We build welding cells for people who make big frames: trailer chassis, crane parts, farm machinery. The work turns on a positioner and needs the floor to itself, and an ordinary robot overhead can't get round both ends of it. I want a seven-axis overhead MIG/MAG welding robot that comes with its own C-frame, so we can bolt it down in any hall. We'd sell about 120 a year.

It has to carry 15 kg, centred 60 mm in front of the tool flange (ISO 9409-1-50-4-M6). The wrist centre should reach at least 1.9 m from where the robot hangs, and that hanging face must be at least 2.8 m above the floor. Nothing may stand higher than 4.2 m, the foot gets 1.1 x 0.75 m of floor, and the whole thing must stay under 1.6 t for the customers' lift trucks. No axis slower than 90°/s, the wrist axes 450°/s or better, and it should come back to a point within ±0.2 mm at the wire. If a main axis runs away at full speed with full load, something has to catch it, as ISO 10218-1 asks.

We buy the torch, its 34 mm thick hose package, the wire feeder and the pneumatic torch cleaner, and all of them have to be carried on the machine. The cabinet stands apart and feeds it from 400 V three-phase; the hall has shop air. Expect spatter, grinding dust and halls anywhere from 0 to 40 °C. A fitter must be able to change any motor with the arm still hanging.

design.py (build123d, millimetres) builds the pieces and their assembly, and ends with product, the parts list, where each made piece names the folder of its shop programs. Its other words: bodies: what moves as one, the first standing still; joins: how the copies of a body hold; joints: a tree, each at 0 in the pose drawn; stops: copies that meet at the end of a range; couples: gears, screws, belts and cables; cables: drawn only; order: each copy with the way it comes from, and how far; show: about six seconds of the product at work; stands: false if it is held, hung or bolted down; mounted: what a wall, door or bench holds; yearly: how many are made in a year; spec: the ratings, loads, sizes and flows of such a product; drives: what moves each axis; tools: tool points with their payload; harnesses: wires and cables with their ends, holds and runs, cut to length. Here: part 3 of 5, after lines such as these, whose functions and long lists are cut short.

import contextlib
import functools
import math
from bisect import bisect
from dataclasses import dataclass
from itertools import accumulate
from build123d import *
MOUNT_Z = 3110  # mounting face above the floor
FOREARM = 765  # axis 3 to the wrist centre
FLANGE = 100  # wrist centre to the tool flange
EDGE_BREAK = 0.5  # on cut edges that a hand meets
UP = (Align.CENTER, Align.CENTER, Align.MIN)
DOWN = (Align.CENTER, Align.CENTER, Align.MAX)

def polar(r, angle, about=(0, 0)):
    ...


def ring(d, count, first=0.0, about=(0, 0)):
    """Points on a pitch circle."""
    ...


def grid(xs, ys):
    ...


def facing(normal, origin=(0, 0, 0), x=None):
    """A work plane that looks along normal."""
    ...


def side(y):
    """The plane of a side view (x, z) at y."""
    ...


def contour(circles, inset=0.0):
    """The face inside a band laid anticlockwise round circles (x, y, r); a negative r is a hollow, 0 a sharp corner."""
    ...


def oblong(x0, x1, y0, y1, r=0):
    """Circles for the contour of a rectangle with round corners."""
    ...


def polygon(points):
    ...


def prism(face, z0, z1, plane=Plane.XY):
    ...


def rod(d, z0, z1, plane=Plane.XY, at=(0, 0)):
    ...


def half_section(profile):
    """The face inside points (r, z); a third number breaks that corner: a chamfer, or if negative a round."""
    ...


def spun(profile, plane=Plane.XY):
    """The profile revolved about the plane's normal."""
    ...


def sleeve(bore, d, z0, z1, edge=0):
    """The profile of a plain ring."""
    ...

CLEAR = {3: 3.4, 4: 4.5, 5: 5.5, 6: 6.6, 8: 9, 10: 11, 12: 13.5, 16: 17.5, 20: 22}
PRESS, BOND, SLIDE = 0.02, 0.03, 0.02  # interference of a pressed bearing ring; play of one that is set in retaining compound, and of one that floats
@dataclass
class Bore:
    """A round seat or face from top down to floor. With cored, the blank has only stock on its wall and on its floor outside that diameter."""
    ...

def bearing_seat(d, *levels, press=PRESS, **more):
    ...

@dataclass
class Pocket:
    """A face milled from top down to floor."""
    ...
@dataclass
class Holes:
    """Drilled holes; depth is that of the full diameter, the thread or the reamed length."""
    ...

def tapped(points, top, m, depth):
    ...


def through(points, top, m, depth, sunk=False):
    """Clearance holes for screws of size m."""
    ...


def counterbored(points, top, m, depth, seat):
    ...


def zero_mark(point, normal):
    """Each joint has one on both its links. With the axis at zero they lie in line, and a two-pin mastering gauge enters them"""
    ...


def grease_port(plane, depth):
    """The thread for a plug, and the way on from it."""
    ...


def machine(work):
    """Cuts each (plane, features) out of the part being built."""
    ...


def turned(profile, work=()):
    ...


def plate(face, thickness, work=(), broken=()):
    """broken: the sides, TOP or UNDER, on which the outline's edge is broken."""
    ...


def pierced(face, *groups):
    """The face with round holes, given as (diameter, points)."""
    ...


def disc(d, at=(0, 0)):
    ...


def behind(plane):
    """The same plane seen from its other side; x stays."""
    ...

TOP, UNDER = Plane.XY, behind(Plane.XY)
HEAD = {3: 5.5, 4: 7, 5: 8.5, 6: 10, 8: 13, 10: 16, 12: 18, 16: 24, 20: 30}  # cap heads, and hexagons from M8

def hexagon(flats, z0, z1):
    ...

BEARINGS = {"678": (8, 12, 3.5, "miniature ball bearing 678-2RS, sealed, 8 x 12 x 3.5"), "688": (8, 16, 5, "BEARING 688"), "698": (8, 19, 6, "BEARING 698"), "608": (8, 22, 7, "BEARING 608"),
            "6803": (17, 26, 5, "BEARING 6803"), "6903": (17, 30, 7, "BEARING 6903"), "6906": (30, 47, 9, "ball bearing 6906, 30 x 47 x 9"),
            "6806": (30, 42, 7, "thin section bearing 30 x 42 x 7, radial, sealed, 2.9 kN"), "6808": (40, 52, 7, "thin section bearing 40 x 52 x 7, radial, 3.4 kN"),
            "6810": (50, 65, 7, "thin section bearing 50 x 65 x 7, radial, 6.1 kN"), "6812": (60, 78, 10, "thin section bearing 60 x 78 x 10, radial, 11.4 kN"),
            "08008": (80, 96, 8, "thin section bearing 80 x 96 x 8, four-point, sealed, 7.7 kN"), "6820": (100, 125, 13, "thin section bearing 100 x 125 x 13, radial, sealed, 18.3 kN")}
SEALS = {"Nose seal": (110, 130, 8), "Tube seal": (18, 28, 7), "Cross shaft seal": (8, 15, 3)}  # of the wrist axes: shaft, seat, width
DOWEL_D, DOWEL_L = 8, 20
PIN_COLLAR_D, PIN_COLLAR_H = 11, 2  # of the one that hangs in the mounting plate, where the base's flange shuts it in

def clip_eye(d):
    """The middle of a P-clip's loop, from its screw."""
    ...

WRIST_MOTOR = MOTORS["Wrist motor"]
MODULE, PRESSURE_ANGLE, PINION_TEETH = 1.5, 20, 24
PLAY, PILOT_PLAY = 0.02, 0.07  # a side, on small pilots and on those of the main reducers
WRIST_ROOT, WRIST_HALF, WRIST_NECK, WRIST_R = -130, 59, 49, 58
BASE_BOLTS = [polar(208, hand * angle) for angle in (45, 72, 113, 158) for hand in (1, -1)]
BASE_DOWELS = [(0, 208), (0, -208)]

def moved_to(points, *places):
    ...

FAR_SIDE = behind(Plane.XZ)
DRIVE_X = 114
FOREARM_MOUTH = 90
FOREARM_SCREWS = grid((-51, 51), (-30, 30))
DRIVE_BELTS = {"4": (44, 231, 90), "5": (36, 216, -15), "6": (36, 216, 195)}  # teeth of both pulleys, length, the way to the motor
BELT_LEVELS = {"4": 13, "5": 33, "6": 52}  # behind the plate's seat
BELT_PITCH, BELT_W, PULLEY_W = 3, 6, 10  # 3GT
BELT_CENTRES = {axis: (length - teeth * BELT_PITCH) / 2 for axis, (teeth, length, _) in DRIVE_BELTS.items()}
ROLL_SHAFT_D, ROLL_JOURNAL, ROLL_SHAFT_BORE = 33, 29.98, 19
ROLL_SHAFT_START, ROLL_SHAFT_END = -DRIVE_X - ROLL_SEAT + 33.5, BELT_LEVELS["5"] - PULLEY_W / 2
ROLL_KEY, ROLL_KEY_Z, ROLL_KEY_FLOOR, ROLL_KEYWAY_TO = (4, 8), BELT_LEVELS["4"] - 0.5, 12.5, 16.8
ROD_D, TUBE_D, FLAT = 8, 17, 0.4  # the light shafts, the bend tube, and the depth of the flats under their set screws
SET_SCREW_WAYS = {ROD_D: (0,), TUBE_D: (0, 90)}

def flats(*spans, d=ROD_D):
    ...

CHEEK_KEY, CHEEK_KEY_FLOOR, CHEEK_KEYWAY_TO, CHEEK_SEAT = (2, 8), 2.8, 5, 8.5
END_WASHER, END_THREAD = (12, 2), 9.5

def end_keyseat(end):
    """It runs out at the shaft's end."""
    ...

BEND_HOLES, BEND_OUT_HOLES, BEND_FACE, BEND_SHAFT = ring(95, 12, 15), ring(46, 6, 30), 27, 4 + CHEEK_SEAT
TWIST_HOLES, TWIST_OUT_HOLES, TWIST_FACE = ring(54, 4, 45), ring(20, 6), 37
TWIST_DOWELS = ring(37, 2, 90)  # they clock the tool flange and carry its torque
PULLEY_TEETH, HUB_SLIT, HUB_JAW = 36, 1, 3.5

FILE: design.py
PITCH_LINE, BELT_BACK = 0.38, 0.8  # from a pulley's tips to the cords, and from there to the belt's back
BELT_T = PITCH_LINE + BELT_BACK


def pitch_r(teeth):
    return teeth * BELT_PITCH / (2 * math.pi)


@dataclass(frozen=True)
class Pulley:
    teeth: int
    bore: int
    keyway: tuple = ()  # without one, the hub is slit and clamps
    hub: int = 0  # its length, and by the sign its side
    hub_d: int = 0
    screw: tuple = ()  # the way of the set screw in the hub, and the radius on which it bears
    flange: float = 2.5

    @property
    def hub_end(self):
        return math.copysign(PULLEY_W / 2, self.hub) + self.hub

    @property
    def screw_z(self):
        return self.hub_end - self.hub / 2

    @property
    def clamp_screw(self):
        return (self.bore + self.hub_d) / 4 - 0.5, self.screw_z


def motor_pulley(teeth, hub):
    width, _, _, floor, to = WRIST_MOTOR.key
    return Pulley(teeth, WRIST_MOTOR.shaft, (width, to), hub, 30, (0, floor + width))


CHEEK_KEYWAY = (CHEEK_KEY[0], CHEEK_KEYWAY_TO)
PULLEYS = {"Pulley 8": Pulley(PULLEY_TEETH, ROD_D, CHEEK_KEYWAY),
           "Plain pulley 8": Pulley(PULLEY_TEETH, ROD_D, CHEEK_KEYWAY, flange=0),  # on axis 5; a cheek belt slides off over it
           "Clamp pulley 8": Pulley(PULLEY_TEETH, ROD_D, hub=8, hub_d=25), "Pulley 17": Pulley(PULLEY_TEETH, TUBE_D, hub=8, hub_d=35),
           "Pulley 14": motor_pulley(PULLEY_TEETH, -10), "Roll motor pulley": motor_pulley(DRIVE_BELTS["4"][0], 10),
           "Roll pulley": Pulley(DRIVE_BELTS["4"][0], 30, (ROLL_KEY[0], ROLL_KEYWAY_TO), 6, 42, (270, ROLL_JOURNAL / 2))}


def make_pulley(name):
    """The middle of its teeth lies on z = 0."""
    kind, half = PULLEYS[name], PULLEY_W / 2
    r, tip, face = (kind.bore + BOND * (not kind.hub)) / 2, pitch_r(kind.teeth) - PITCH_LINE, half - 0.5
    track = BELT_W / 2 + 0.5 if kind.flange else face
    with BuildPart() as pulley:
        add(spun([(r, -half), (r + 1.2, -half), (r + 1.2, -face), (tip, -face), (tip, face), (r, face)]))
        with BuildSketch():
            with PolarLocations(tip - 0.3, kind.teeth):
                Circle(1)
        extrude(amount=track, both=True, mode=Mode.SUBTRACT)
        if kind.flange:
            add([spun(sleeve(2 * tip - 4, 2 * (tip + kind.flange), *span)) for span in ((-face, -track), (track, face))])
        if kind.hub:
            add(spun(sleeve(kind.bore, kind.hub_d, *sorted((math.copysign(face, kind.hub), kind.hub_end)))))
        else:
            add(rod(END_WASHER[0] + 1, CHEEK_SEAT - half, half), mode=Mode.SUBTRACT)
        if kind.keyway:
            Box(kind.keyway[1], kind.keyway[0], 40, align=(Align.MIN, Align.CENTER, Align.CENTER), mode=Mode.SUBTRACT)
        else:
            add([prism(contour(oblong(0, kind.hub_d, -y, y)), face, z) for y, z in ((HUB_SLIT / 2, kind.hub_end), (kind.hub_d, half))], mode=Mode.SUBTRACT)
            add([rod(d, -kind.hub_d, -y, Plane.XZ, kind.clamp_screw) for d, y in ((3, -kind.hub_d), (CLEAR[3], 0), (HEAD[3] + 0.5, HUB_JAW))], mode=Mode.SUBTRACT)
        if kind.screw:
            add(Rot(0, 0, kind.screw[0]) * rod(4, r / 2, kind.hub_d, Plane.YZ, (0, kind.screw_z)), mode=Mode.SUBTRACT)
    return pulley.part


def make_end_washer():
    d, thickness = END_WASHER
    return turned(sleeve(0, d, 0, thickness), [(TOP, [through([(0, 0)], thickness, 3, thickness, sunk=True)])])


def belt_wheels(teeth, centres):
    return [(x, 0, pitch_r(teeth) + BELT_BACK) for x in sorted((0, centres))]


def make_belt(wheels):
    """Its back lies on the contour of wheels."""
    runs = contour(wheels, BELT_T + 0.25).edges().filter_by(GeomType.LINE)
    with BuildPart() as belt:
        with BuildSketch():
            add(contour(wheels))
            add(contour(wheels, BELT_T), mode=Mode.SUBTRACT)
            with Locations([run @ (s / run.length) for run in runs for s in range(8, round(run.length) - 7, BELT_PITCH)]):
                Circle(0.9)
        extrude(amount=BELT_W / 2, both=True)
    return belt.part


# ---------------------------------------------------------------- wrist: origin at its centre, y along axis 5
CROSS_X = -85.5  # the cross shafts
CHEEK_IN, CHEEK_OUT, HEAD_HALF = 34, 45, 33.5
WRIST_FLANGE_T = 12
BODY_ROOT = WRIST_ROOT + WRIST_FLANGE_T
MITRES = {"large": (1.25, 32, 6, 27), "small": (1, 24, 5, 19)}  # module, teeth, face width, apex to the hub's end
MITRE_ROOT = 1.6  # depth of the toothed rim, times the module


def mitre_toe(size):
    """From the apex to the gear's flat front."""
    module, teeth, width, _ = MITRES[size]
    return (module * teeth / 2 + MITRE_ROOT * module / math.sqrt(2)) * (1 - width * math.sqrt(2) / (module * teeth))


def make_mitre_gear(size, bore):
    """Straight teeth toward the apex at the origin, hub up, a tooth on +x."""
    module, teeth, width, end = MITRES[size]
    pitch, root2 = module * teeth / 2, math.sqrt(2)
    cone = pitch * root2
    toe, r, hub = 1 - width / cone, (bore + BOND) / 2, bore / 2 + 4

    def heel(height):
        return pitch + height / root2, pitch - height / root2

    def gap(height):
        base = cone * math.cos(math.radians(PRESSURE_ANGLE))
        roll = [math.tan(a) - a for a in (math.acos(base / cone), math.acos(min(1, base / (cone + height))))]
        return math.degrees(((math.pi * module / 2 + 0.12) / (2 * cone) - roll[0] + roll[1]) * root2)

    tip, root = heel(module), heel(-MITRE_ROOT * module)
    heights = [h * module for h in (-1.25, -0.6, 0, 0.55, 1.1)]
    flank = [Vector(*polar(heel(h)[0], hand * gap(h)), heel(h)[1]) for hand in (1, -1) for h in heights[::hand]]
    space = Solid.make_loft([Wire.make_polygon([p * (share * 2 * pitch / (p.X + p.Z)) for p in flank]) for share in (toe - 0.1, 1.05)], ruled=True)
    with BuildPart() as wheel:
        add(spun([(r, mitre_toe(size)), (root[0] * toe, mitre_toe(size)), (tip[0] * toe, tip[1] * toe), tip, root, (hub, root[1]), (hub, end - 0.5),
                  (r + 1.2, end - 0.5), (r + 1.2, end), (r, end)]))
        add([Rot(0, 0, 360 * (k + 0.5) / teeth) * space for k in range(teeth)], mode=Mode.SUBTRACT)
        add([Rot(0, 0, way) * rod(3, r / 2, hub + 1, Plane.YZ, (0, end - 3)) for way in SET_SCREW_WAYS[bore]], mode=Mode.SUBTRACT)
    return wheel.part


# The tube and the rod run back from the apex of the mitre gears
SHAFTS_BACK = FOREARM + CROSS_X + DRIVE_X  # apex to the motor plate's seat
TUBE_SPAN, ROD_SPAN = ((start, SHAFTS_BACK + BELT_LEVELS[axis] + PULLEYS[pulley].hub_end) for start, axis, pulley in ((16, "5", "Pulley 17"), (-24, "6", "Clamp pulley 8")))
TUBE_STOP = MITRES["large"][3] + BEARINGS["6903"][2]  # its shoulder behind the front bearing
TUBE_STEADY = SHAFTS_BACK + ROLL_SHAFT_START - 3  # its bearing in the roll shaft's front end
TUBE_BORE, TUBE_LEAD, NEEDLE = 11, 0.3, (ROD_D + 0.04, 12, 12)  # the bore stays as sold, honed to H8
# A short bored seat in each end, for the rod's bearings; the thin ring of the ball bearing takes only a light press
TUBE_SEATS, TUBE_SHOULDERS = (BEARINGS["678"][1] - 0.005, NEEDLE[1] - PRESS), (TUBE_SPAN[0] + BEARINGS["678"][2], TUBE_SPAN[1] - NEEDLE[2])
ROD_BUSHES, ROD_BUSH_L = (280, 550), 12  # bonded on the rod at its thirds, they run greased in the tube's bore and keep the rod from whirling
ROD_SEAT_R, ROD_BUSH_R = (ROD_D + BOND) / 2, TUBE_BORE / 2 - 0.05
ROD_BUSH = [(ROD_SEAT_R, 0), (ROD_BUSH_R, 0, 0.5), (ROD_BUSH_R, ROD_BUSH_L, 0.5), (ROD_SEAT_R, ROD_BUSH_L)]
# The rod's gear lies between two ball bearings: its hub against the one in the wrist body, and its toe, through this spacer, against the one in the tube
ROD_PLAY, ROD_SPACER_Z = 0.05, -mitre_toe("small")
ROD_SPACER = [(ROD_SEAT_R, ROD_SPACER_Z), (5.5, ROD_SPACER_Z, 0.3), (5.5, TUBE_SPAN[0] - 1.5), (4.6, TUBE_SPAN[0] - ROD_PLAY), (ROD_SEAT_R, TUBE_SPAN[0] - ROD_PLAY)]
TUBE_R, TUBE_RELIEF_R, TUBE_LAND = TUBE_D / 2, TUBE_D / 2 - 0.15, SEALS["Tube seal"][0]
TUBE_JOURNALS = [(TUBE_SPAN[0], TUBE_STOP), (TUBE_STEADY - 5, TUBE_SPAN[1])]
# The relief slides freely through the bearing in the roll shaft
TUBE_RELIEF = [(TUBE_R, TUBE_STEADY + 8), (TUBE_RELIEF_R, TUBE_STEADY + 10), (TUBE_RELIEF_R, TUBE_SPAN[1] - 28), (TUBE_R, TUBE_SPAN[1] - 26)]
ROD_TIP_R, ROD_TIP = (ROD_D - BOND) / 2, ROD_SPAN[0] + BEARINGS["688"][2]  # the tip slides into its bearing in the wrist body, and is bonded
ROD_LEADS = [[(ROD_D / 2 - 0.45, ROD_SPAN[0]), (ROD_TIP_R, ROD_SPAN[0] + 1), (ROD_TIP_R, ROD_TIP), (ROD_D / 2, ROD_TIP + 1)],
             [(ROD_D / 2, ROD_SPAN[1] - 1), (ROD_D / 2 - 0.45, ROD_SPAN[1])]]


def mitre_flat(size):
    hub = MITRES[size][3]
    return hub - 5.5, hub - 0.5


TUBE_FLATS, ROD_FLATS = [mitre_flat("large")], [tuple(sorted(-z for z in mitre_flat("small")))]


def tube_outside(land, stock=0, relief=()):
    (front, stop), (steady, back) = TUBE_JOURNALS
    r, lead = TUBE_R + stock, 0.5 + stock
    return [(r, front, lead), (r, stop), (land / 2, stop), (land / 2, steady), (r, steady), *relief, (r, back, lead)]

def make_bend_tube():
    front, back = ([(TUBE_BORE / 2, shoulder), (seat / 2, shoulder), (seat / 2, end, TUBE_LEAD)] for seat, shoulder, end in zip(TUBE_SEATS, TUBE_SHOULDERS, TUBE_SPAN))
    return turned([*front, *tube_outside(TUBE_LAND, relief=TUBE_RELIEF), *reversed(back)], flats(*TUBE_FLATS, d=TUBE_D))


def make_twist_rod():
    return turned([(0, ROD_SPAN[0]), *ROD_LEADS[0], *ROD_LEADS[1], (0, ROD_SPAN[1])], flats(*ROD_FLATS))


def make_rod_bush():
    return turned(ROD_BUSH)


def make_rod_spacer():
    return turned(ROD_SPACER)


def make_needle_bearing():
    return turned(sleeve(*NEEDLE[:2], 0, NEEDLE[2]))


# Cross shafts, their cartridges and the head's trunnion are measured out from the wrist's middle plane.
# The mitre gears run in fluid grease: their rooms are shut by lip seals, and all flanges and covers of the wrist are bedded in sealant
CROSS_BEARINGS = (MITRES["large"][3], CHEEK_OUT - BEARINGS["608"][2])
CARTRIDGE_D, CARTRIDGE_SEAT, CARTRIDGE_NOSE, CARTRIDGE_HOLES = 44, 41, CROSS_BEARINGS[0] - 1.5, ring(53, 3, 60)
POCKET_R = (BEARINGS["608"][1] + BOND) / 2
BEARING_POCKET = [(POCKET_R, CHEEK_OUT, 0.3), (POCKET_R, CROSS_BEARINGS[0]), (9.5, CROSS_BEARINGS[0]), (9.5, CARTRIDGE_NOSE)]
CARTRIDGE = [(CARTRIDGE_D / 2 - PLAY, CARTRIDGE_NOSE, 0.5), (CARTRIDGE_D / 2 - PLAY, CARTRIDGE_SEAT), (31, CARTRIDGE_SEAT), (31, CHEEK_OUT), *BEARING_POCKET]
CARTRIDGE_WORK = [(TOP, [through(CARTRIDGE_HOLES, CHEEK_OUT, 3, 4, sunk=True)])]
HEAD_CHAMBER, FLANGE_PLAY, TRUNNION_HOLES = 58, 0.04, ring(68, 6, 30)
TRUNNION_R = (BEARINGS["08008"][0] - BOND) / 2  # the head leaves no room to back the bearing, so the trunnion slides in and is bonded
TRUNNION = [(HEAD_CHAMBER / 2 - FLANGE_PLAY, CARTRIDGE_NOSE, 0.5), (HEAD_CHAMBER / 2 - FLANGE_PLAY, HEAD_HALF), (TRUNNION_R, HEAD_HALF), (TRUNNION_R, CHEEK_OUT - 0.5, 0.5),
            (14, CHEEK_OUT - 0.5), (13.5, CHEEK_OUT), *BEARING_POCKET]
TRUNNION_WORK = [(TOP, counterbored(TRUNNION_HOLES, CHEEK_OUT - 0.5, 3, 11, 40))]
SPACER_Z = CROSS_BEARINGS[0] + BEARINGS["608"][2]
SPACER = sleeve(SEALS["Cross shaft seal"][1], BEARINGS["608"][1], SPACER_Z, CROSS_BEARINGS[1])  # it carries the seal
CROSS_END = CHEEK_OUT + CHEEK_SEAT
CROSS_SHAFT_JIG = [(TOP, [tapped([(0, 0)], CROSS_END, 3, END_THREAD)])]


def cross_shaft_profile(size):
    """The large gear lies against the bearing, and a head holds it there; the small one lies against a collar.
    The journal slides through both bearings by hand, and is bonded in them."""
    hub, r, collar, journal, end = MITRES[size][3], ROD_D / 2, ROD_D / 2 + 1.2, (ROD_D - BOND) / 2, CROSS_END
    start = {"large": [(0, 14.5), (collar, 14.5, 0.5), (collar, 16.8), (journal, 16.8)],
             "small": [(0, 9), (r, 9, 0.5), (r, hub), (collar, hub), (collar, CROSS_BEARINGS[0]), (journal, CROSS_BEARINGS[0])]}[size]
    return [*start, (journal, end, 0.5), (0, end)]


def make_cross_shaft(size):
    return turned(cross_shaft_profile(size), [*flats(mitre_flat(size)), end_keyseat(CROSS_END), *CROSS_SHAFT_JIG])


def make_cartridge():
    return turned(CARTRIDGE, CARTRIDGE_WORK)


def make_trunnion():
    return turned(TRUNNION, TRUNNION_WORK)


def make_bearing_spacer():
    return turned(SPACER)


# A bearing on the back of each cheek belt sets its tension: a pin spanner turns the eccentric, and the screw clamps it
TENSIONER, THROW, ECCENTRIC_H = (-54, 16.5), 1.2, 11
TENSIONER_SCREW = (TENSIONER[0] - THROW, TENSIONER[1])
JOURNAL = 8.005  # k5
ECCENTRIC = [(0, 0), (JOURNAL / 2, 0, 0.3), (JOURNAL / 2, 8), (5.5, 8), (5.5, 8.5), (8, 8.5), (8, ECCENTRIC_H, 0.3), (0, ECCENTRIC_H)]
ECCENTRIC_JIG = [(TOP, [through([(-THROW, 0)], ECCENTRIC_H, 3, ECCENTRIC_H, sunk=True), Holes(ring(11, 2, 90), ECCENTRIC_H, 2, 1.2)])]
BELTS = {"Cheek": [*belt_wheels(PULLEY_TEETH, CROSS_X), (*TENSIONER, -BEARINGS["698"][1] / 2)],
         **{name: belt_wheels(DRIVE_BELTS[axis][0], BELT_CENTRES[axis]) for name, axis in (("Roll", "4"), ("Motor", "5"))}}


def make_eccentric():
    return turned(ECCENTRIC, ECCENTRIC_JIG)


WRIST_FLANGE_PLAN = oblong(-WRIST_HALF, WRIST_HALF, -52, 52, 12)
BODY_PILOT, BODY_SCREWS = 48, grid((-18, 18), (-32, 32))
FLANGE_NOSE, FLANGE_BEARING = (CROSS_X - WRIST_ROOT - z for z in (MITRES["large"][3], TUBE_STOP))
TUBE_SEAL_TOP = 7
WRIST_FLANGE_WORK = [(TOP, [bearing_seat(BEARINGS["6903"][1], FLANGE_NOSE, FLANGE_BEARING, mouth=FLANGE_NOSE, lead=0.3), Bore(25, FLANGE_BEARING, -4.5),
                            *counterbored(FOREARM_SCREWS, WRIST_FLANGE_T, 6, WRIST_FLANGE_T, 5)]),
                     (UNDER, [Bore(SEALS["Tube seal"][1], 4, -TUBE_SEAL_TOP, cored=25, mouth=4), *counterbored(BODY_SCREWS, 4, 6, 16, -4)])]


def make_wrist_flange():
    with BuildPart() as flange:
        extrude(contour(WRIST_FLANGE_PLAN), amount=WRIST_FLANGE_T, dir=(0, 0, 1))
        Cylinder(FOREARM_MOUTH / 2 - FLANGE_PLAY, 4, align=DOWN)
        Cylinder(BODY_PILOT / 2 - FLANGE_PLAY, FLANGE_NOSE, align=UP)
        machine(WRIST_FLANGE_WORK)
    return flange.part


def wrist_outline(start, corner=0):
    waist = (-56, WRIST_NECK + 30, -30)
    return [(start + corner, corner - WRIST_NECK, corner), (waist[0], -waist[1], waist[2]), (0, 0, WRIST_R), waist, (start + corner, WRIST_NECK - corner, corner)]


NEAR_SIDE = Plane.XZ
STRIP_SCREWS, COVER_SCREWS = [(-109, -33), (-109, 33)], [(-52, -40), (-52, 40)]
SLOT = oblong(-WRIST_R - 1, 90, -CHEEK_IN, CHEEK_IN)
SLOT_RAMPS = [facing((1, 0, hand), (-47, 0, 0), (1, 0, -hand)) for hand in (1, -1)]  # room for the neck at the ends of axis 5


def cheek_work(plane, cuts):
    at = (CROSS_X, 0)
    return plane, [*cuts, Bore(63, CHEEK_OUT, CARTRIDGE_SEAT, at), Bore(CARTRIDGE_D, CARTRIDGE_SEAT, 4, at, mouth=CARTRIDGE_SEAT, lead=0.5),
                   tapped(moved_to(CARTRIDGE_HOLES, at), CARTRIDGE_SEAT, 3, 7), tapped([TENSIONER_SCREW], CHEEK_OUT, 3, 7),
                   tapped(STRIP_SCREWS, CHEEK_OUT, 4, 11), tapped(COVER_SCREWS, CHEEK_OUT, 4, 8)]


WRIST_BODY_WORK = [cheek_work(NEAR_SIDE, [Bore(105, CHEEK_OUT, CARTRIDGE_SEAT), Bore(86, CARTRIDGE_SEAT, CHEEK_IN - 1, mouth=CARTRIDGE_SEAT, lead=0.5), tapped(BEND_HOLES, CARTRIDGE_SEAT, 3, 8)]),
                   cheek_work(FAR_SIDE, [bearing_seat(96, CHEEK_OUT, 36.5, mouth=CHEEK_OUT, lead=0.5), Bore(92, 36.5, CHEEK_IN - 1)]),
                   (behind(Plane.YZ), [Bore(BODY_PILOT, -BODY_ROOT, 82, mouth=-BODY_ROOT, bored=True), Bore(30, 82, 66.5),
                                       bearing_seat(16, 66.5, 61.5, press=-BOND), Bore(13, 61.5, 61), tapped(BODY_SCREWS, -BODY_ROOT, 6, 14)])]
RAMP_WORK = [(plane, [Pocket(contour(oblong(-95, 20, -CHEEK_IN, CHEEK_IN, 10.5)), 45, 0)]) for plane in SLOT_RAMPS]
BODY_PORTS = [facing((0, 0, hand), (-104, 0, hand * WRIST_NECK)) for hand in (1, -1)]  # filler and outlet
WRIST_BODY_JIG = [*(grease_port(plane, 28) for plane in BODY_PORTS), zero_mark((0, CHEEK_IN + 5, WRIST_R), (0, 0, 1))]


def make_wrist_body():
    with BuildPart() as body:
        extrude(Plane.XZ * contour(wrist_outline(BODY_ROOT)), amount=CHEEK_OUT, both=True)
        extrude(contour(SLOT), amount=WRIST_R + 1, both=True, mode=Mode.SUBTRACT)
        machine(WRIST_BODY_WORK + RAMP_WORK + WRIST_BODY_JIG)
    return body.part


HEAD_FACE, HEAD_NECK, HEAD_WEB = 52, 32, (BEND_FACE - CARTRIDGE_SEAT, -9)
HEAD_R = WRIST_R - 0.5
HEAD_OUTLINE = [(0, 0, HEAD_R), (HEAD_FACE - 2, 2 - HEAD_NECK, 2), (HEAD_FACE - 2, HEAD_NECK - 2, 2)]
HEAD_BEARING = 32
HEAD_WORK = [(NEAR_SIDE, [Bore(88, HEAD_HALF, 2 - HEAD_WEB[0]), Bore(68, 2 - HEAD_WEB[0], -HEAD_WEB[0], mouth=2 - HEAD_WEB[0], lead=0.5),
                          Bore(34, -HEAD_WEB[0], 8), through(BEND_OUT_HOLES, -HEAD_WEB[0], 5, 5)]),
             (FAR_SIDE, [Bore(HEAD_CHAMBER, HEAD_HALF, HEAD_WEB[1], mouth=HEAD_HALF, lead=0.5, bored=True), tapped(TRUNNION_HOLES, HEAD_HALF, 3, 8)]),
             (Plane.YZ, [Bore(40, HEAD_FACE, HEAD_FACE - 3.5, mouth=HEAD_FACE, lead=0.5), bearing_seat(16, HEAD_FACE - 3.5, HEAD_BEARING, press=-BOND, mouth=HEAD_FACE - 3.5, lead=0.3),
                         Holes([(0, 0)], HEAD_BEARING, 13, 6), tapped(TWIST_HOLES, HEAD_FACE, 4, 11)])]


def on_head(angle, y):
    """A point of the head's round, and the way out there."""
    x, z = polar(1, angle)
    return (HEAD_R * x, y, HEAD_R * z), (x, 0, z)


HEAD_PORTS = [Plane(point, (0, 1, 0), way) for point, way in (on_head(angle, 10) for angle in (160, 200))]
HEAD_JIG = [*(grease_port(plane, 31) for plane in HEAD_PORTS), *(zero_mark(*on_head(90, y)) for y in (HEAD_HALF - 5, 0))]


def make_wrist_head():
    with BuildPart() as head:
        extrude(Plane.XZ * contour(HEAD_OUTLINE), amount=HEAD_HALF, both=True)
        machine(HEAD_WORK + HEAD_JIG)
    return head.part


COVER_T, COVER_EDGE = WRIST_HALF - CHEEK_OUT, 4
COVER_OUTLINE = wrist_outline(BODY_ROOT + 0.2, 5)
COVER_PLUGS, COVER_PEEP = [(CROSS_X, 0), (0, 0)], (-64, 0)
COVER_WORK = [(UNDER, [Pocket(contour([(CROSS_X, 0, 26), (0, 0, 34)]), 0, 2.5 - COVER_T, cutter=16), Bore(100, 0, 2.5 - COVER_T)]),
              (TOP, [through(STRIP_SCREWS, COVER_T, 4, COVER_T), through(COVER_SCREWS, COVER_T, 4, COVER_T, sunk=True), Holes(COVER_PLUGS, COVER_T, 14, 3), Holes([COVER_PEEP], COVER_T, 8, 3)])]


def make_wrist_cover():
    with BuildPart() as cover:
        extrude(contour(COVER_OUTLINE), amount=COVER_T, dir=(0, 0, 1))
        fillet(cover.faces().sort_by(Axis.Z)[-1].edges(), COVER_EDGE)
        machine(COVER_WORK)
    return cover.part


def wrist_strip_face():
    return pierced(contour(oblong(-128, -103, -40, 40, 2)), (CLEAR[4], STRIP_SCREWS))


def make_wrist_strip():
    return plate(wrist_strip_face(), 2)


# ---------------------------------------------------------------- tool: origin in the flange's face
# ISO 9409-1-50-4-M6
TOOL_HOLES, TOOL_PIN = ring(50, 4, 45), (25, 0)
FLANGE_SEAT = HEAD_FACE + TWIST_FACE - FLANGE
TOOL_FLANGE = [(0, FLANGE_SEAT), (22, FLANGE_SEAT), (22, FLANGE_SEAT - 1.5), (31.5, FLANGE_SEAT - 1.5, 0.5), (31.5, 0, 0.5), (15.75, 0, 0.5), (15.75, -6), (0, -6)]
TOOL_FLANGE_WORK = [(TOP, [through(TWIST_OUT_HOLES, -6, 4, 5, sunk=True), tapped(TOOL_HOLES, 0, 6, 8), Holes([TOOL_PIN], 0, 6, 7, reamed=True)]),
                    (UNDER, [Holes(TWIST_DOWELS, -FLANGE_SEAT, 4, 4.3, reamed=True)]), zero_mark((-31.5, 0, -6), (-1, 0, 0))]
SENSOR_H, INSULATOR_T, HOLDER_H, HOLDER_D = 34, 8, 44, 86
HOLDER_SCREWS = ring(44, 4)
HOLDER_DOWELS, HOLDER_DOWEL_IN = ring(28, 2, 45), 8  # ceramic, they locate the holder through the insulator
TORCH_OFFSET, TORCH_D, CLAMP_HALF, CLAMP_GAP, CLAMP_T = 72, 40, 34, 1, 26
CLAMP_SCREWS = grid((-27, 27), (HOLDER_H / 2,))
INSULATOR = sleeve(16, 72, 0, INSULATOR_T, 0.5)
INSULATOR_WORK = [(TOP, [through(HOLDER_SCREWS + HOLDER_DOWELS, INSULATOR_T, 6, INSULATOR_T)])]
BUSH_SEAT, BUSH_COLLAR = 18, 2  # insulating bushes keep the screws off the holder
HOLDER_WORK = [(TOP, [*(Bore(14, HOLDER_H, BUSH_SEAT, at) for at in HOLDER_SCREWS), Holes(HOLDER_SCREWS, BUSH_SEAT, 8.5, BUSH_SEAT + 0.5)])]
SADDLE, TORCH_PIN = TORCH_OFFSET - TORCH_D / 2, (0, HOLDER_H / 2)  # a dowel in the saddle sets the torch's length and clocks its neck
HOLDER_JIG = [(Plane.YZ, [tapped(CLAMP_SCREWS, TORCH_OFFSET - CLAMP_GAP, 6, 16), Holes([TORCH_PIN], SADDLE + 1, 6, 9, reamed=True)]),
              (UNDER, [Holes([(x, -y) for x, y in HOLDER_DOWELS], 0, 6, HOLDER_DOWEL_IN + 1, reamed=True)])]
CLAMP_JIG = [(Plane.YZ, [through(CLAMP_SCREWS, TORCH_OFFSET + CLAMP_T, 6, CLAMP_T)])]
TORCH_REAR, NECK_START, NECK_STRAIGHT, NECK_R, NECK_BEND, NECK_WAY, NOZZLE_L = 12, 222, 45, 80, 45, -147, 80


def make_tool_flange():
    return turned(TOOL_FLANGE, TOOL_FLANGE_WORK)


def make_collision_sensor():
    return turned([(0, -4), (15.73, -4, 0.5), (15.73, 0), (31.5, 0), (31.5, 12), (30, 13), (31.5, 14), (31.5, SENSOR_H, 1), (0, SENSOR_H)],
                  [(TOP, [*counterbored(TOOL_HOLES, SENSOR_H, 6, SENSOR_H, 10), Holes(HOLDER_SCREWS, SENSOR_H, 6, 14), Holes(HOLDER_DOWELS, SENSOR_H, 6, HOLDER_DOWEL_IN)]),
                   (UNDER, [Holes([TOOL_PIN], 0, 6.05, 7)])])


def make_insulator():
    return turned(INSULATOR, INSULATOR_WORK)


def make_insulating_bush():
    return turned([(3.1, -16), (4, -16), (4, 0), (6.5, 0), (6.5, BUSH_COLLAR), (3.1, BUSH_COLLAR)])


def holder_face():
    x = TORCH_OFFSET - CLAMP_GAP
    return (contour([(0, 0, HOLDER_D / 2), (48, -CLAMP_HALF - 12, -12), (x, -CLAMP_HALF, 0), (x, CLAMP_HALF, 0), (48, CLAMP_HALF + 12, -12)]) - disc(TORCH_D, (TORCH_OFFSET, 0))).face()


def clamp_face():
    x = TORCH_OFFSET
    return (contour(oblong(x + CLAMP_GAP, x + CLAMP_T, -CLAMP_HALF, CLAMP_HALF, 1.5)) - disc(TORCH_D, (x, 0))).face()


def make_torch_holder():
    return plate(holder_face(), HOLDER_H, HOLDER_WORK + HOLDER_JIG)


def make_torch_clamp():
    return plate(clamp_face(), HOLDER_H, CLAMP_JIG)


TORCH_NUT, TORCH_FLUTES = 182, 8  # the neck's union nut begins there


def make_torch_body():
    r = TORCH_D / 2
    seam = [(r + 2, TORCH_NUT - 2), (r, TORCH_NUT), (r + 2, TORCH_NUT + 2)]
    with BuildPart() as body:
        add(spun([(0, TORCH_REAR), (r + 1, TORCH_REAR, 2), (r + 1, 30), (r + 3, 30, 1), (r + 3, 38, 1), (r, 38), (r, 110), (r + 2, 112), *seam, (r + 2, NECK_START, 4), (0, NECK_START)]))
        add([rod(8, TORCH_NUT + 6, NECK_START, at=at) for at in ring(TORCH_D + 8, TORCH_FLUTES, 10)], mode=Mode.SUBTRACT)
        add(spun([(0, 0), (4, 0), (4, r + 10), (6, r + 10, 1), (6, r + 20, -3), (0, r + 20)], Plane(Rot(0, 0, -NECK_WAY) * Plane.YZ.location * Pos(0, 34))))  # the collar's clamp knob
        machine([(Plane(Rot(0, 0, 180 - NECK_WAY) * Plane.YZ.location), [Holes([(0, SENSOR_H + INSULATOR_T + TORCH_PIN[1])], r, 6.02, 4.5)])])
    return body.part


AT_NOZZLE = Pos(NECK_R, 0, NECK_START + NECK_STRAIGHT) * Rot(0, NECK_BEND, 0) * Pos(-NECK_R, 0, 0)


def make_torch_neck():
    with BuildPart() as neck:
        add(rod(22, NECK_START, NECK_START + NECK_STRAIGHT))
        revolve(neck.faces().sort_by(Axis.Z)[-1], Axis((NECK_R, 0, NECK_START + NECK_STRAIGHT), (0, 1, 0)), NECK_BEND)
    return neck.part


def make_torch_nozzle():
    return turned([(0, 0), (12, 0, 1), (12, NOZZLE_L - 25), (9, NOZZLE_L), (8, NOZZLE_L), (8, 40), (4, 40), (3, NOZZLE_L), (0.6, NOZZLE_L), (0.6, NOZZLE_L + 12), (0, NOZZLE_L + 12)])


# ---------------------------------------------------------------- C-frame: side views (x, z) from axis E and the floor
FRAME_HALF, SIDE_T, WEB_T, WEB_BEND, FOOT_T, BOOM_PAD_T, MOUNT_T, RIB_T = 240, 12, 10, 25, 25, 20, 20, 8
WEB_HALF = FRAME_HALF - SIDE_T
SOFFIT, ROOF, NOSE, COLUMN = MOUNT_Z + MOUNT_T + BOOM_PAD_T, 3480, -295, 1060
FRONT_LINE = [(COLUMN, FOOT_T), (COLUMN, 2490), (700, SOFFIT), (278, SOFFIT)]
BACK_LINE = [(1783, FOOT_T), (1655, 2660), (1130, ROOF)]
ROOF_LINE = [BACK_LINE[-1], (10, ROOF), (NOSE, SOFFIT + 8)]
FRAME_FACE = side(-FRAME_HALF)
HAND_HOLE, HAND_COVER_D, HAND_SCREWS = (1402, 262), 170, ring(150, 4, 45)
HOSE_HOLES, FEEDER_Y, ROOF_HOLE, SOFFIT_HOLE, ARM_HOLE = [(1054, 2973), (1365, 1868)], 40, 200, 196, (10, -40)
GROMMETS = {"Side": (40, SIDE_T), "Roof": (70, WEB_T), "Arm": (25, 4)}  # hole and wall
AIR_PLATE, AIR_PLATE_T, AIR_PLATE_SCREWS = (952, 3317), 8, grid((-168, 170), (-56, 56))
BRACKET, BRACKET_T, BRACKET_SCREWS = (1305, 1255), 10, grid((-52, 52), (-35, 35))  # the cleaner's arm


def beside(path, d):
    """The line that runs d to the left of path."""
    ways = [(Vector(b) - Vector(a)).normalized() for a, b in zip(path, path[1:])]
    lefts = [Vector(-way.Y, way.X) for way in (ways[0], *ways, ways[-1])]
    return [tuple(Vector(p) + (a + b) * (d / (1 + a.dot(b))))[:2] for p, a, b in zip(path, lefts, lefts[1:])]


# the outside of the bends, what is left off each end for the weld, and openings by leg, measured from the leg's first corner
WEBS = {"front": (beside(FRONT_LINE, -WEB_T), (0, 0), {0: contour(oblong(19, 112, -85, 85, 10)), 2: disc(180, (SOFFIT_HOLE, 0))}),
        "back": (BACK_LINE, (0.5, 5.5), {}), "roof": (ROOF_LINE, (5.5, 0), {1: disc(GROMMETS["Roof"][0], (ROOF_HOLE, FEEDER_Y))})}


def on_web(path, leg, along, y):
    """The outer face of the back or the roof, so far along a leg; x runs up the leg."""
    (x, z), (u, w, _) = path[leg], (Vector(path[leg + 1]) - Vector(path[leg])).normalized()
    return Plane((x + along * u, y, z + along * w), (u, 0, w), (w, 0, -u))


CONDUIT_D, CONDUIT_Y, SUPPLY_D = 18, -8, 27  # the welding wire's conduit, and the feeder's cable in its sleeve
CONDUIT_CLIPS = {"back": [on_web(BACK_LINE, *at, CONDUIT_Y) for at in ((0, 2050), (0, 2480), (1, 170), (1, 885))],
                 "roof": [on_web(ROOF_LINE, 0, along, CONDUIT_Y) for along in (90, 1000)]}
SUPPLY_CLIP = behind(on_web(ROOF_LINE, 0, 620, FEEDER_Y - 25))  # over the soffit's opening, it carries the cable that hangs in the column
BOOM_BOND = facing((0, 0, -1), (425, 70, SOFFIT), (-1, 0, 0))
# By size: the cabinet's power and signal cables climb the column's front to the sockets on the base
CABINET_CLIPS = {d: [behind(on_web(FRONT_LINE, *at, y)) for at in ((0, 350), (0, 950), (0, 1550), (0, 2150), (1, 120), (1, 600))] for d, y in ((27, 100), (13, 160))}
WEB_JIGS = {name: [(plane, [tapped([(0, 0)], 0, 5, WEB_T + 2)]) for plane in planes]
            for name, planes in {"front": [BOOM_BOND, *sum(CABINET_CLIPS.values(), [])], "back": CONDUIT_CLIPS["back"], "roof": [*CONDUIT_CLIPS["roof"], behind(SUPPLY_CLIP)]}.items()}


def make_frame_web(name):
    path, (start, end), openings = WEBS[name]
    ways = [(Vector(b) - Vector(a)).normalized() for a, b in zip(path, path[1:])]
    outer = [tuple(Vector(path[0]) + ways[0] * start)[:2], *path[1:-1], tuple(Vector(path[-1]) - ways[-1] * end)[:2]]
    section = [corner for line, r in ((outer, WEB_BEND + WEB_T), (beside(outer, WEB_T)[::-1], WEB_BEND)) for corner in (line[0], *((*p, -r) for p in line[1:-1]), line[-1])]
    with BuildPart() as web:
        extrude(Plane.XZ * half_section(section), amount=WEB_HALF, both=True)
        for leg, opening in openings.items():
            (x, z), (u, w, _) = path[leg], ways[leg]
            extrude(Plane((x, 0, z), (u, 0, w), (-w, 0, u)) * opening, amount=2 * WEB_T, both=True, mode=Mode.SUBTRACT)
        machine(WEB_JIGS[name])
    return web.part


def frame_side_face():
    return pierced(polygon([*BACK_LINE, *ROOF_LINE[1:], (NOSE, SOFFIT), *FRONT_LINE[2::-1]]), (126, [HAND_HOLE]), (GROMMETS["Side"][0], HOSE_HOLES))


SIDE_JIG = [(TOP, [tapped(moved_to(HAND_SCREWS, HAND_HOLE), SIDE_T, 6, SIDE_T + 2),
                   tapped(moved_to(AIR_PLATE_SCREWS, AIR_PLATE) + moved_to(BRACKET_SCREWS, BRACKET), SIDE_T, 8, SIDE_T + 3)])]


def make_frame_side():
    with BuildPart() as piece:
        extrude(frame_side_face(), amount=SIDE_T, dir=(0, 0, 1))
        chamfer(piece.faces().filter_by(Axis.Z).edges(), EDGE_BREAK)
        machine(SIDE_JIG)
    return piece.part


def column_depth(z):
    """Between the front and the back, with a gap for fitting."""
    (x0, z0), (x1, z1) = BACK_LINE[:2]
    return math.floor(x0 + (x1 - x0) * (z + RIB_T - z0) / (z1 - z0) - COLUMN - 2 * WEB_T - 0.1)


RIB_LEVELS = {"column": 1160, "knee": 2440}
RIBS = {**{name: column_depth(z) for name, z in RIB_LEVELS.items()}, "boom": ROOF - SOFFIT - 2 * WEB_T}  # depth of the diaphragms


def rib_face(name):
    return pierced(contour(oblong(0, RIBS[name], -WEB_HALF, WEB_HALF, 20)), (min(RIBS[name] - 160, 320), [(RIBS[name] / 2, 0)]))


def make_diaphragm(name):
    return plate(rib_face(name), RIB_T)


ANCHORS, JACKS = grid((980, 1255, 1810), (-274, 274)), [*grid((1030, 1210, 1760), (-274, 274)), *grid((975,), (-225, 225))]
ANCHOR_OUT, ANCHOR_DEPTH = 55, 195  # the length that is set in the floor is not drawn
FRAME_EARTH = (HAND_HOLE[0], -150)  # inside the column, under the hand hole
FOOT_LINES = {"air": (0, 8), "control": (-35, 7), "bond": (-65, 5), "feeder": (55, SUPPLY_D)}  # y and size of the clips behind the opening
FOOT_CLIPS = {name: (COLUMN + 50, y - clip_eye(d)[0]) for name, (y, d) in FOOT_LINES.items()}
INSIDE_JIG, FOOT_JIG = [(TOP, [tapped([FRAME_EARTH, *FOOT_CLIPS.values()], FOOT_T, 5, 11)])], [(TOP, [tapped(JACKS, FOOT_T, 16, FOOT_T + 4)])]


def foot_face():
    notch = [(960, 110, 10), (1030, 80, -20), (1030, -80, -20), (960, -110, 10)]
    return pierced(contour(oblong(950, 1850, -302, 302, 12) + notch), (CLEAR[20], ANCHORS))


def make_foot_plate():
    return plate(foot_face(), FOOT_T, INSIDE_JIG + FOOT_JIG, broken=(TOP,))


SEAT_STOCK = 5  # pad and plate are cut that much thicker and milled flat: the pad's underside after welding, the plate on both sides
STUDS = [*grid((-268,), (-200, 0, 200)), *grid((255,), (-200, 200))]
BOOM_PAD_JIG = [(TOP, [tapped(STUDS, BOOM_PAD_T, 16, BOOM_PAD_T + 4)])]
MOUNT_JIG = [(UNDER, [tapped(BASE_BOLTS, 0, 16, MOUNT_T + 4), Holes(BASE_DOWELS, 0, DOWEL_D, 11, reamed=True), through(STUDS, 0, 16, MOUNT_T)])]
MOUNT_COUNTERBORE = [(UNDER, [Holes(BASE_DOWELS[1:], 0, PIN_COLLAR_D + 0.5, PIN_COLLAR_H)])]


def boom_pad_face():
    return contour(oblong(NOSE - 8, 300, -FRAME_HALF, FRAME_HALF, 3))


def make_boom_pad():
    return plate(boom_pad_face(), BOOM_PAD_T, BOOM_PAD_JIG, broken=(TOP, UNDER))


def mount_face():
    near = [(NOSE + 12, -220, 12), (-84, -332, -100), (0, 0, 242), (84, -332, -100), (271, -220, 12)]
    return contour(near + [(x, -y, r) for x, y, r in reversed(near)])


def make_mounting_plate():
    return plate(mount_face(), MOUNT_T, MOUNT_JIG + MOUNT_COUNTERBORE, broken=(TOP, UNDER))


def hand_cover_face():
    return pierced(disc(HAND_COVER_D), (CLEAR[6], HAND_SCREWS))


def make_hand_cover():
    return plate(hand_cover_face(), 2)


def block(x0, x1, y0, y1, z0, z1, r=2):
    return prism(contour(oblong(x0, x1, y0, y1, r)), z0, z1)


# ---------------------------------------------------------------- cleaner's arm and hose gallows
# Square tubes along z: size, wall, corner radius, length
TUBES = {"arm": (70, 4, 8, 765), "post": (80, 8, 10, 500), "jib": (60, 4, 6, 710), "gauge": (30, 3, 6, 80)}
BAR_X, BAR_Z, BAR, BAR_SPAN = -385, 3260, 60, (-300, 260)  # the cross bar at the nose: its front face, middle, size and ends
LUG_T, LUG_Y, POST_Y, POST_FOOT, JIB_Z = 20, 225, -150, 3200, 3660
JIB_HALF, JIB_ROWS = TUBES["jib"][0] / 2, (-17, 17)
POST_SCREWS, JIB_SCREWS, BALANCER_SCREWS = grid((-20, 20), (BAR_Z - POST_FOOT,)), moved_to(grid((-20, 20), JIB_ROWS), (0, POST_FOOT - JIB_Z)), (650, 690)
POST_CAP_T, POST_CAP_SCREWS = 6, grid((-34, 34), (-34, 34))
FEEDER_SCREWS = grid((-112, 112), (-16, 16))
TUBE_JIGS = {"arm": [(facing((0, 1, 0)), [Holes([ARM_HOLE], 35, GROMMETS["Arm"][0], 6)])],
             "post": [(Plane.YZ, [through(POST_SCREWS, 40, 10, 80), Holes(POST_SCREWS, 40, 18, 9)]), (behind(Plane.YZ), [tapped(JIB_SCREWS, 40, 6, 10)]), (UNDER, [tapped(POST_CAP_SCREWS, 0, 4, 9)])],
             "jib": [(plane, [through(points, JIB_HALF, 6, 2 * JIB_HALF), Holes(points, JIB_HALF, 11, 5)])  # the heads pass the near wall
                     for plane, points in ((behind(Plane.YZ), grid(JIB_ROWS, (-20, -60))), (Plane.XZ, grid((0,), BALANCER_SCREWS)))], "gauge": []}


def tube_face(name):
    size, wall, r, _ = TUBES[name]
    with BuildSketch() as section:
        RectangleRounded(size, size, r)
        RectangleRounded(size - 2 * wall, size - 2 * wall, r - wall, mode=Mode.SUBTRACT)
    return section.face()


def make_tube(name):
    with BuildPart() as tube:
        extrude(tube_face(name), amount=TUBES[name][3], dir=(0, 0, 1))
        if name != "gauge":  # that one is short enough to be tumbled
            chamfer(tube.faces().filter_by(Axis.Z).edges(), EDGE_BREAK)
        machine(TUBE_JIGS[name])
    return tube.part


def gallows_cap_face():
    return pierced(contour(oblong(-45, 45, -45, 45, 6)), (44, [(0, 0)]), (CLEAR[4], POST_CAP_SCREWS))


def make_gallows_cap():
    return plate(gallows_cap_face(), POST_CAP_T)


def bracket_face():
    return pierced(contour(oblong(-65, 65, -50, 50, 6)), (CLEAR[8], BRACKET_SCREWS))


def make_bracket_flange():
    return plate(bracket_face(), BRACKET_T)


SHELF_T, SHELF_SCREWS, SHELF_YS = 10, grid((0, 32), (-55, 55)), (-875, -615)  # one for the cleaner, one for the gauge post
SHELF_JIG = [(TOP, [tapped(SHELF_SCREWS, SHELF_T, 8, SHELF_T + 3)])]


def shelf_face():
    return contour(oblong(-50, 50, -75, 75, 5))


def make_shelf():
    return plate(shelf_face(), SHELF_T, SHELF_JIG)


def nose_lug_face():
    (x0, z0), (x1, z1) = ROOF_LINE[1:]
    low, high = ((x0 + (x1 - x0) * (BAR_Z + v - z0) / (z1 - z0) - BAR_X - BAR, v) for v in (-BAR / 2, BAR / 2))
    return polygon([(0, -BAR / 2), low, high, (0, BAR / 2)])


LUG_SCREWS = grid((-LUG_Y, LUG_Y), (-15, 15))
NOSE_LUG_JIG = [(behind(Plane.YZ), [tapped(grid((-15, 15), (-LUG_T / 2,)), 0, 10, 24)])]
BAR_JIG = [(TOP, [through(LUG_SCREWS, 0, 10, BAR), tapped(grid((POST_Y - 20, POST_Y + 20), (0,)), 0, 10, 24), tapped(moved_to(FEEDER_SCREWS, (FEEDER_Y, 0)), 0, 8, 20)])]
BAR_SLOTS = facing((0, 1, 0)), [Pocket(contour([(x, z, 4) for x in (BAR_SPAN[0] + 10, BAR_SPAN[1] - 10)]), BAR / 2, BAR / 2 - 6, cutter=6) for z in (BAR / 4, 3 * BAR / 4)]


def make_nose_lug():
    return plate(nose_lug_face(), LUG_T, NOSE_LUG_JIG)


def make_cross_bar():
    with BuildPart() as bar:
        extrude(contour(oblong(*BAR_SPAN, -BAR / 2, BAR / 2)), amount=BAR, dir=(0, 0, -1))
        machine([BAR_SLOTS, *BAR_JIG])
    return bar.part


# ---------------------------------------------------------------- bought welding equipment
FEEDER_L, FEEDER_OUTLET, FEEDER_INLET = 330, (-30, -40), (-65, -160, -30)


def make_wire_feeder():
    """Stands out along z from the cross bar; y points down."""
    with BuildPart() as feeder:
        extrude(pierced(contour(oblong(-125, 125, -30, 30, 5)), (CLEAR[8], FEEDER_SCREWS)), amount=8, dir=(0, 0, 1))
        add(block(-95, 95, -190, 10, 0, FEEDER_L, 12))
        add(spun(sleeve(0, 70, 30, 170, 6), Plane((50, 30, 0))))
        add(block(10, 90, 0, 70, 170, 230, 6))
        add(spun(sleeve(0, 56, FEEDER_L - 5, FEEDER_L + 60, 4), Plane((*FEEDER_OUTLET, 0))))
        add(spun(sleeve(5, CONDUIT_D + 4, FEEDER_INLET[2], 5, 1), Plane((*FEEDER_INLET[:2], 0))))
        add([rod(16, 0, 45, facing((0, 1, 0), (x, 0, 190))) for x in (-70, -40, -10)])
    return feeder.part


BALANCER_DROP = 160


def make_balancer():
    with BuildPart() as balancer:
        add(block(-30, 30, -15, 15, -30, 0))
        add(spun(sleeve(0, 130, -28, 28, -10), Plane.XZ.shift_origin((0, 0, -85))))
        add(rod(14, -BALANCER_DROP, -140))
        machine([(TOP, [Holes(grid((-20, 20), (0,)), 0, 6, 14)])])
    return balancer.part


HOSE_D, HANGER_EYE, HANGER_HOLE, HANGER_TILT = 34, 71, 14, 28
HOOK_Z, HOOK_WIRE, HOOK_HALF, HOOK_TOP, HOOK_H, ROPE_STOP_H = 2925, 5, 12, 46, 60, 24
HOOK_MOUTH, GATE_LAP = (10.5, 20), 4.5  # the gap over the upturned tip, and how far the gate is screwed over both its sides
HANGER_SAG = (HANGER_HOLE - HOOK_WIRE) / 2 - 0.1
PAY_OUT = (-400, 800)  # the balancer's stroke from there
AT_JIB = Plane((BAR_X + JIB_HALF, POST_Y + 40, JIB_Z), (-1, 0, 0), (0, -1, 0)).location
AT_BALANCER = Pos((AT_JIB * Pos(0, JIB_HALF, sum(BALANCER_SCREWS) / 2)).position) * Rot(0, 0, 90)
AT_HOOK = Pos(AT_BALANCER.position.X, AT_BALANCER.position.Y, HOOK_Z) * Rot(0, 0, -36)
AT_HANGER = AT_HOOK * Rot(0, HANGER_TILT, 0) * Pos(0, 0, -HANGER_SAG - HANGER_EYE)


def make_balancer_hook():
    """Its origin lies in the hanger's eye, and the rope is swaged into its top."""
    with BuildPart() as hook:
        with BuildLine(Plane.YZ) as bow:
            FilletPolyline((HOOK_HALF, HOOK_MOUTH[0]), (HOOK_HALF, 0), (-HOOK_HALF, 0), (-HOOK_HALF, HOOK_TOP), (HOOK_HALF, HOOK_TOP), (HOOK_HALF, HOOK_MOUTH[1]), radius=6)
        sweep(Plane(bow.line @ 0, z_dir=bow.line % 0) * disc(HOOK_WIRE), bow.line)
        add(spun(sleeve(0, 9, HOOK_TOP - 4, HOOK_H, 1)))
    return hook.part


def make_hook_gate():
    """A sleeve nut that is screwed down over the hook's mouth."""
    with BuildPart() as gate:
        add(hexagon(HOOK_WIRE + 3, HOOK_MOUTH[0] - GATE_LAP, HOOK_MOUTH[1] + GATE_LAP))
        Hole(HOOK_WIRE / 2, HOOK_TOP)
    return gate.part


def make_rope_stop():
    return turned(sleeve(0, 20, HOOK_H, HOOK_H + ROPE_STOP_H, -5))

def make_hose_hanger():
    """The hose runs along x."""
    with BuildPart() as hanger:
        with BuildSketch(Plane.YZ):
            Circle(HOSE_D / 2 + 4)
            Circle(HOSE_D / 2, mode=Mode.SUBTRACT)
            Rectangle(60, 60, align=(Align.CENTER, Align.MIN), mode=Mode.SUBTRACT)
        revolve(axis=Axis((0, 0, -260), (0, 1, 0)), revolution_arc=18)
        mirror(about=Plane.YZ)
        add(spun(sleeve(HOSE_D + 3, HOSE_D + 16, -28, 28, 2), Plane.YZ))
        add([spun(sleeve(HOSE_D + 10, HOSE_D + 22, x - 2, x + 2, 1), Plane.YZ) for x in (-16, 16)])  # ribs
        add(spun([(0, -42), (12, -42, 1), (12, -36), (10, -36), (10, 36), (12, 36), (12, 42, 1), (0, 42)], Plane.YZ.shift_origin((0, 0, 31))))  # the clamp's jaw
        add(spun(sleeve(0, 11, -15, 15, -2), Plane.XZ.shift_origin((0, 0, 31))))  # its bolt
        add(prism(pierced(contour([(-20, 34, 6), (20, 34, 6), (0, HANGER_EYE, 14)]), (HANGER_HOLE, [(0, HANGER_EYE)]), (8, [(0, 52)])), -4, 4, Plane.XZ))
    return hanger.part


# Air set, on its plate: y up, z out from the column
RECEIVER_AT, RECEIVER_D, RECEIVER_OUT, RECEIVER_SPAN, RECEIVER_SCREWS = (-94, 0), 115, 87, (-150, 125), grid((-38, 38), (-52, 56))
RECEIVER_PORT = 85  # height of its outlet
REGULATOR_AT, REGULATOR_SCREWS, REGULATOR_OUT = (108, 0), grid((-38, 38), (-22,)), 42
AIR_PLATE_JIG = [(TOP, [tapped(moved_to(REGULATOR_SCREWS, REGULATOR_AT), AIR_PLATE_T, 5, AIR_PLATE_T + 2)]),
                 (UNDER, [through([(x, -y) for x, y in moved_to(RECEIVER_SCREWS, RECEIVER_AT)], 0, 6, AIR_PLATE_T, sunk=True)])]


def air_plate_face():
    return pierced(contour(oblong(-193, 193, -76, 76, 8)), (CLEAR[8], AIR_PLATE_SCREWS))


def make_air_plate():
    return plate(air_plate_face(), AIR_PLATE_T, AIR_PLATE_JIG, broken=(TOP,))


def make_air_receiver():
    r, (low, high), upright = RECEIVER_D / 2, RECEIVER_SPAN, facing((0, 1, 0), (0, 0, RECEIVER_OUT))
    with BuildPart() as receiver:
        add(spun([(0, low - 35), (8, low - 35), (8, low), (r, low, -28), (r, high, -28), (10, high), (10, high + 12), (0, high + 12)], upright))
        add(rod(14, 0, r + 12, Plane.YZ, (RECEIVER_PORT, RECEIVER_OUT)))
        add([spun(sleeve(0, RECEIVER_D + 2.5, y - 2, y + 2, 1), upright) for y in (low + 32, high - 30)])  # the heads' weld seams
        add([upright * hexagon(22, y, y + 9) for y in (low - 9, low - 30, high)])
        for _, y in RECEIVER_SCREWS[:2]:
            add(rod(RECEIVER_D + 3, y - 7, y + 7, upright))
            add(block(-48, 48, y - 10, y + 10, 0, RECEIVER_OUT - 35))
            add(rod(10, RECEIVER_OUT - 18, RECEIVER_OUT + 14, at=(-r - 4, y)))  # the strap's screw
        machine([(UNDER, [Holes([(x, -y) for x, y in RECEIVER_SCREWS], 0, 6, 15)])])
    return receiver.part


def make_air_regulator():
    with BuildPart() as regulator:
        extrude(pierced(contour(oblong(-46, 46, -32, 30, 4)), (CLEAR[5], REGULATOR_SCREWS)), amount=4, dir=(0, 0, 1))
        add(block(-27, 27, -12, 40, 0, REGULATOR_OUT + 27, 5))
        add(spun([(0, -85), (22, -85, -12), (22, 0), (18, 0), (18, 92, 3), (0, 92)], facing((0, 1, 0), (0, 0, REGULATOR_OUT))))
        add(rod(40, 0, REGULATOR_OUT + 45, at=(0, 14)))
        add(rod(34, REGULATOR_OUT + 43, REGULATOR_OUT + 45, at=(0, 14)), mode=Mode.SUBTRACT)  # the gauge's glass lies behind its bezel
        add(rod(16, -40, 40, Plane.YZ, (14, REGULATOR_OUT)))
        add(Plane.YZ * Pos(14, REGULATOR_OUT) * hexagon(19, -34, 34))
    return regulator.part


DUCT_SPAN, DUCT, DUCT_WALL, DUCT_LID = (1353, 1814), 40, 1.5, 9


def make_hose_duct():
    with BuildPart() as duct:
        with BuildSketch():
            RectangleRounded(DUCT, DUCT, 2)
            RectangleRounded(DUCT - 2 * DUCT_WALL, DUCT - 2 * DUCT_WALL, 1, mode=Mode.SUBTRACT)
            with Locations(*grid((-DUCT / 2, DUCT / 2), (DUCT_LID - DUCT / 2,))):  # the lid's seams
                Rectangle(DUCT_WALL, 2, mode=Mode.SUBTRACT)
        extrude(amount=DUCT_SPAN[1] - DUCT_SPAN[0])
    return duct.part


# Cleaning station, from the middle of its shelf
REAMER_AT, CLEANER_PORT, PORT_PITCH = (-175, -37), (-50, -90, 124), 26
STAND_FOOT = 16
CLEANER_HEADS = {75: grid((-125,), (284, 299, 314)), 79: grid((-96,), (190, 262))}  # screw heads on its side: how far out they stand, and where
CLEANER_SCREWS, TRAY_SCREWS = grid((-58, -8), (60, 240)), grid((-65, -12), (-7.5,))


def make_cleaner_stand():
    with BuildPart() as stand:
        extrude(pierced(contour(oblong(-135, 48, -75, 75, 4)), (CLEAR[8], SHELF_SCREWS)), amount=STAND_FOOT, dir=(0, 0, 1))
        add(block(-85, -15, -75, 75, 0, 322, 4))
        add([rod(18, 70, -CLEANER_PORT[1], Plane.XZ, (CLEANER_PORT[0], CLEANER_PORT[2] + up)) for up in (0, PORT_PITCH)])
        machine([(Plane.YZ, [through(CLEANER_SCREWS, -15, 6, 70)]), (behind(Plane.YZ), [Holes(TRAY_SCREWS, 135, 5, 12)])])
    return stand.part


def make_cleaner_housing():
    x, y = REAMER_AT
    with BuildPart() as housing:
        add(block(-135, -85, -75, 10, 25, 275))
        add(block(-165, -85, 55, 128, 42, 268))  # valve box
        add(block(-100, -85, 0, 60, 42, 275))
        add(block(-150, -85, -70, 95, 270, 325))  # nozzle clamp
        add(block(-150, -90, 20, 95, 320, 370))  # wire cutter
        add(block(-180, -98, -10, 48, 285, 380, 20), mode=Mode.SUBTRACT)
        add(block(-220, -130, -88, 0, 200, 266))  # guard
        add(rod(30, 230, 266, at=REAMER_AT), mode=Mode.SUBTRACT)
        add(spun([(0, 12), (12, 12, 2), (12, 180, 2), (6, 180), (6, 200), (0, 200)], Plane((x, y, 0))))  # air motor
        add(block(x - 20, -130, y - 30, y + 30, 92, 118))
        add([rod(8, 30, 200, at=(x + 20, y + v)) for v in (-22, 22)])  # its guide rods
        add(rod(12, -y, 46 - y, Plane.XZ, (x, 105)))  # its clamp screw
        add(block(-225, x, y - 14, y + 14, 250, 270), mode=Mode.SUBTRACT)  # the guard's sight notch
        add([block(-152, -148.5, 40, 100, z, z + 2, 0) for z in (296, 322, 346)], mode=Mode.SUBTRACT)  # seams of the cutter's plates
        add(block(-155, -140, -56, -38, 276, 330), mode=Mode.SUBTRACT)  # the jaw's slot
        add([rod(9, 60, out, Plane.XZ, at) for out, points in CLEANER_HEADS.items() for at in points])
        machine([(Plane.YZ, [Holes(CLEANER_SCREWS, -85, 6, 14)])])
    return housing.part


def make_cleaner_tray():
    with BuildPart() as tray:
        for z, size in ((-85, (85, 100)), (0, (135, 160))):
            with BuildSketch(Plane((-192, -40, z))):
                RectangleRounded(*size, 14)
        loft()
        offset(amount=-2, openings=tray.faces().sort_by(Axis.Z)[-1])
        split(bisect_by=Plane((-160, 0, 0), z_dir=(-0.3, 0, 1)), keep=Keep.BOTTOM)
        add(block(-138, -135, -75, -2, -35, 15, 0))
        machine([(behind(Plane.YZ), [through(TRAY_SCREWS, 138, 5, 3)])])
    return tray.part


# ---------------------------------------------------------------- fitting: places, bodies, joins and order
PLACES, BODIES, JOINS, ORDER, CLIPS, PLUGS, EARTHS = {}, {"frame": []}, [], [], {}, {}, {}
JOINTS, COUPLES, DRIVES, STOPS = [], [], [], []
STEPS = [ORDER]  # the list being written: the order itself, or a group on the bench
FLIP = Rot(180, 0, 0)
ABOVE, BELOW = (0, 0, 1), (0, 0, -1)


def spot(at, *point):
    return [round(v, 3) for v in (at * Pos(*point or (0, 0, 0))).position]


def way_of(at, way=ABOVE):
    return [round(v, 6) for v in (at * Pos(*way)).position - at.position]


def place(name, body, at):
    """Sets one more copy of a piece, and gives its name."""
    PLACES.setdefault(name, []).append(at)
    BODIES.setdefault(body, []).append(f"{name}-{len(PLACES[name])}")
    return BODIES[body][-1]


def put(names, at, way=ABOVE, travel=60):
    STEPS[-1].append({"put": list(names), "from": way_of(at, way), "travel": travel})


def fit(name, body, at, way=ABOVE, travel=60, **joined):
    """Places a copy and puts it in; press=, weld= or glue= names what it is joined to."""
    copy = place(name, body, at)
    put([copy], at, way, travel)
    JOINS.extend([copy, other, kind] for kind, other in joined.items())
    return copy


def fit_all(name, body, at, points, z=0, travel=60, **joined):
    names = [place(name, body, at * Pos(x, y, z)) for x, y in points]
    put(names, at, ABOVE, travel)
    JOINS.extend([copy, other, kind] for kind, other in joined.items() for copy in names)
    return names


def screws(kind, m, length, body, at, points=((0, 0),), z=0, travel=0):
    """All but the earth screws are set with medium-strength threadlocker."""
    return fit_all(f"{kind} screw M{m}x{length}", body, at, points, z, travel or length + 15)


def set_screws(m, length, body, at, ways, seat, z):
    """seat: the radius on which their tips bear."""
    for way in ways:
        screws("Set", m, length, body, at * Rot(0, 0, way) * Plane.YZ.location, [(0, z)], seat + length, 40)


def bearing(size, at, inner, outer, way=ABOVE, travel=60, seated="press", journal="press"):
    """inner, outer: the body of each ring, and the copy that holds it; journal, seated: how the inner and the outer one are held."""
    rings = [place(f"Bearing {size} {ring_name} ring", body, at) for ring_name, (body, _) in (("inner", inner), ("outer", outer))]
    put(rings, at, way, travel)
    JOINS.extend([copy, seat, kind] for copy, (_, seat), kind in zip(rings, (inner, outer), (journal, seated)) if seat)
    return rings


def coming(name):
    """The name that the next copy of a piece will have."""
    return f"{name}-{len(PLACES.get(name, [])) + 1}"


@contextlib.contextmanager
def bench(name, at, way=ABOVE, travel=200):
    """What is fitted inside is built aside, and then put in as one."""
    STEPS.append([])
    yield
    ORDER.append({"group": name, "steps": STEPS.pop()})
    put(["@" + name], at, way, travel)
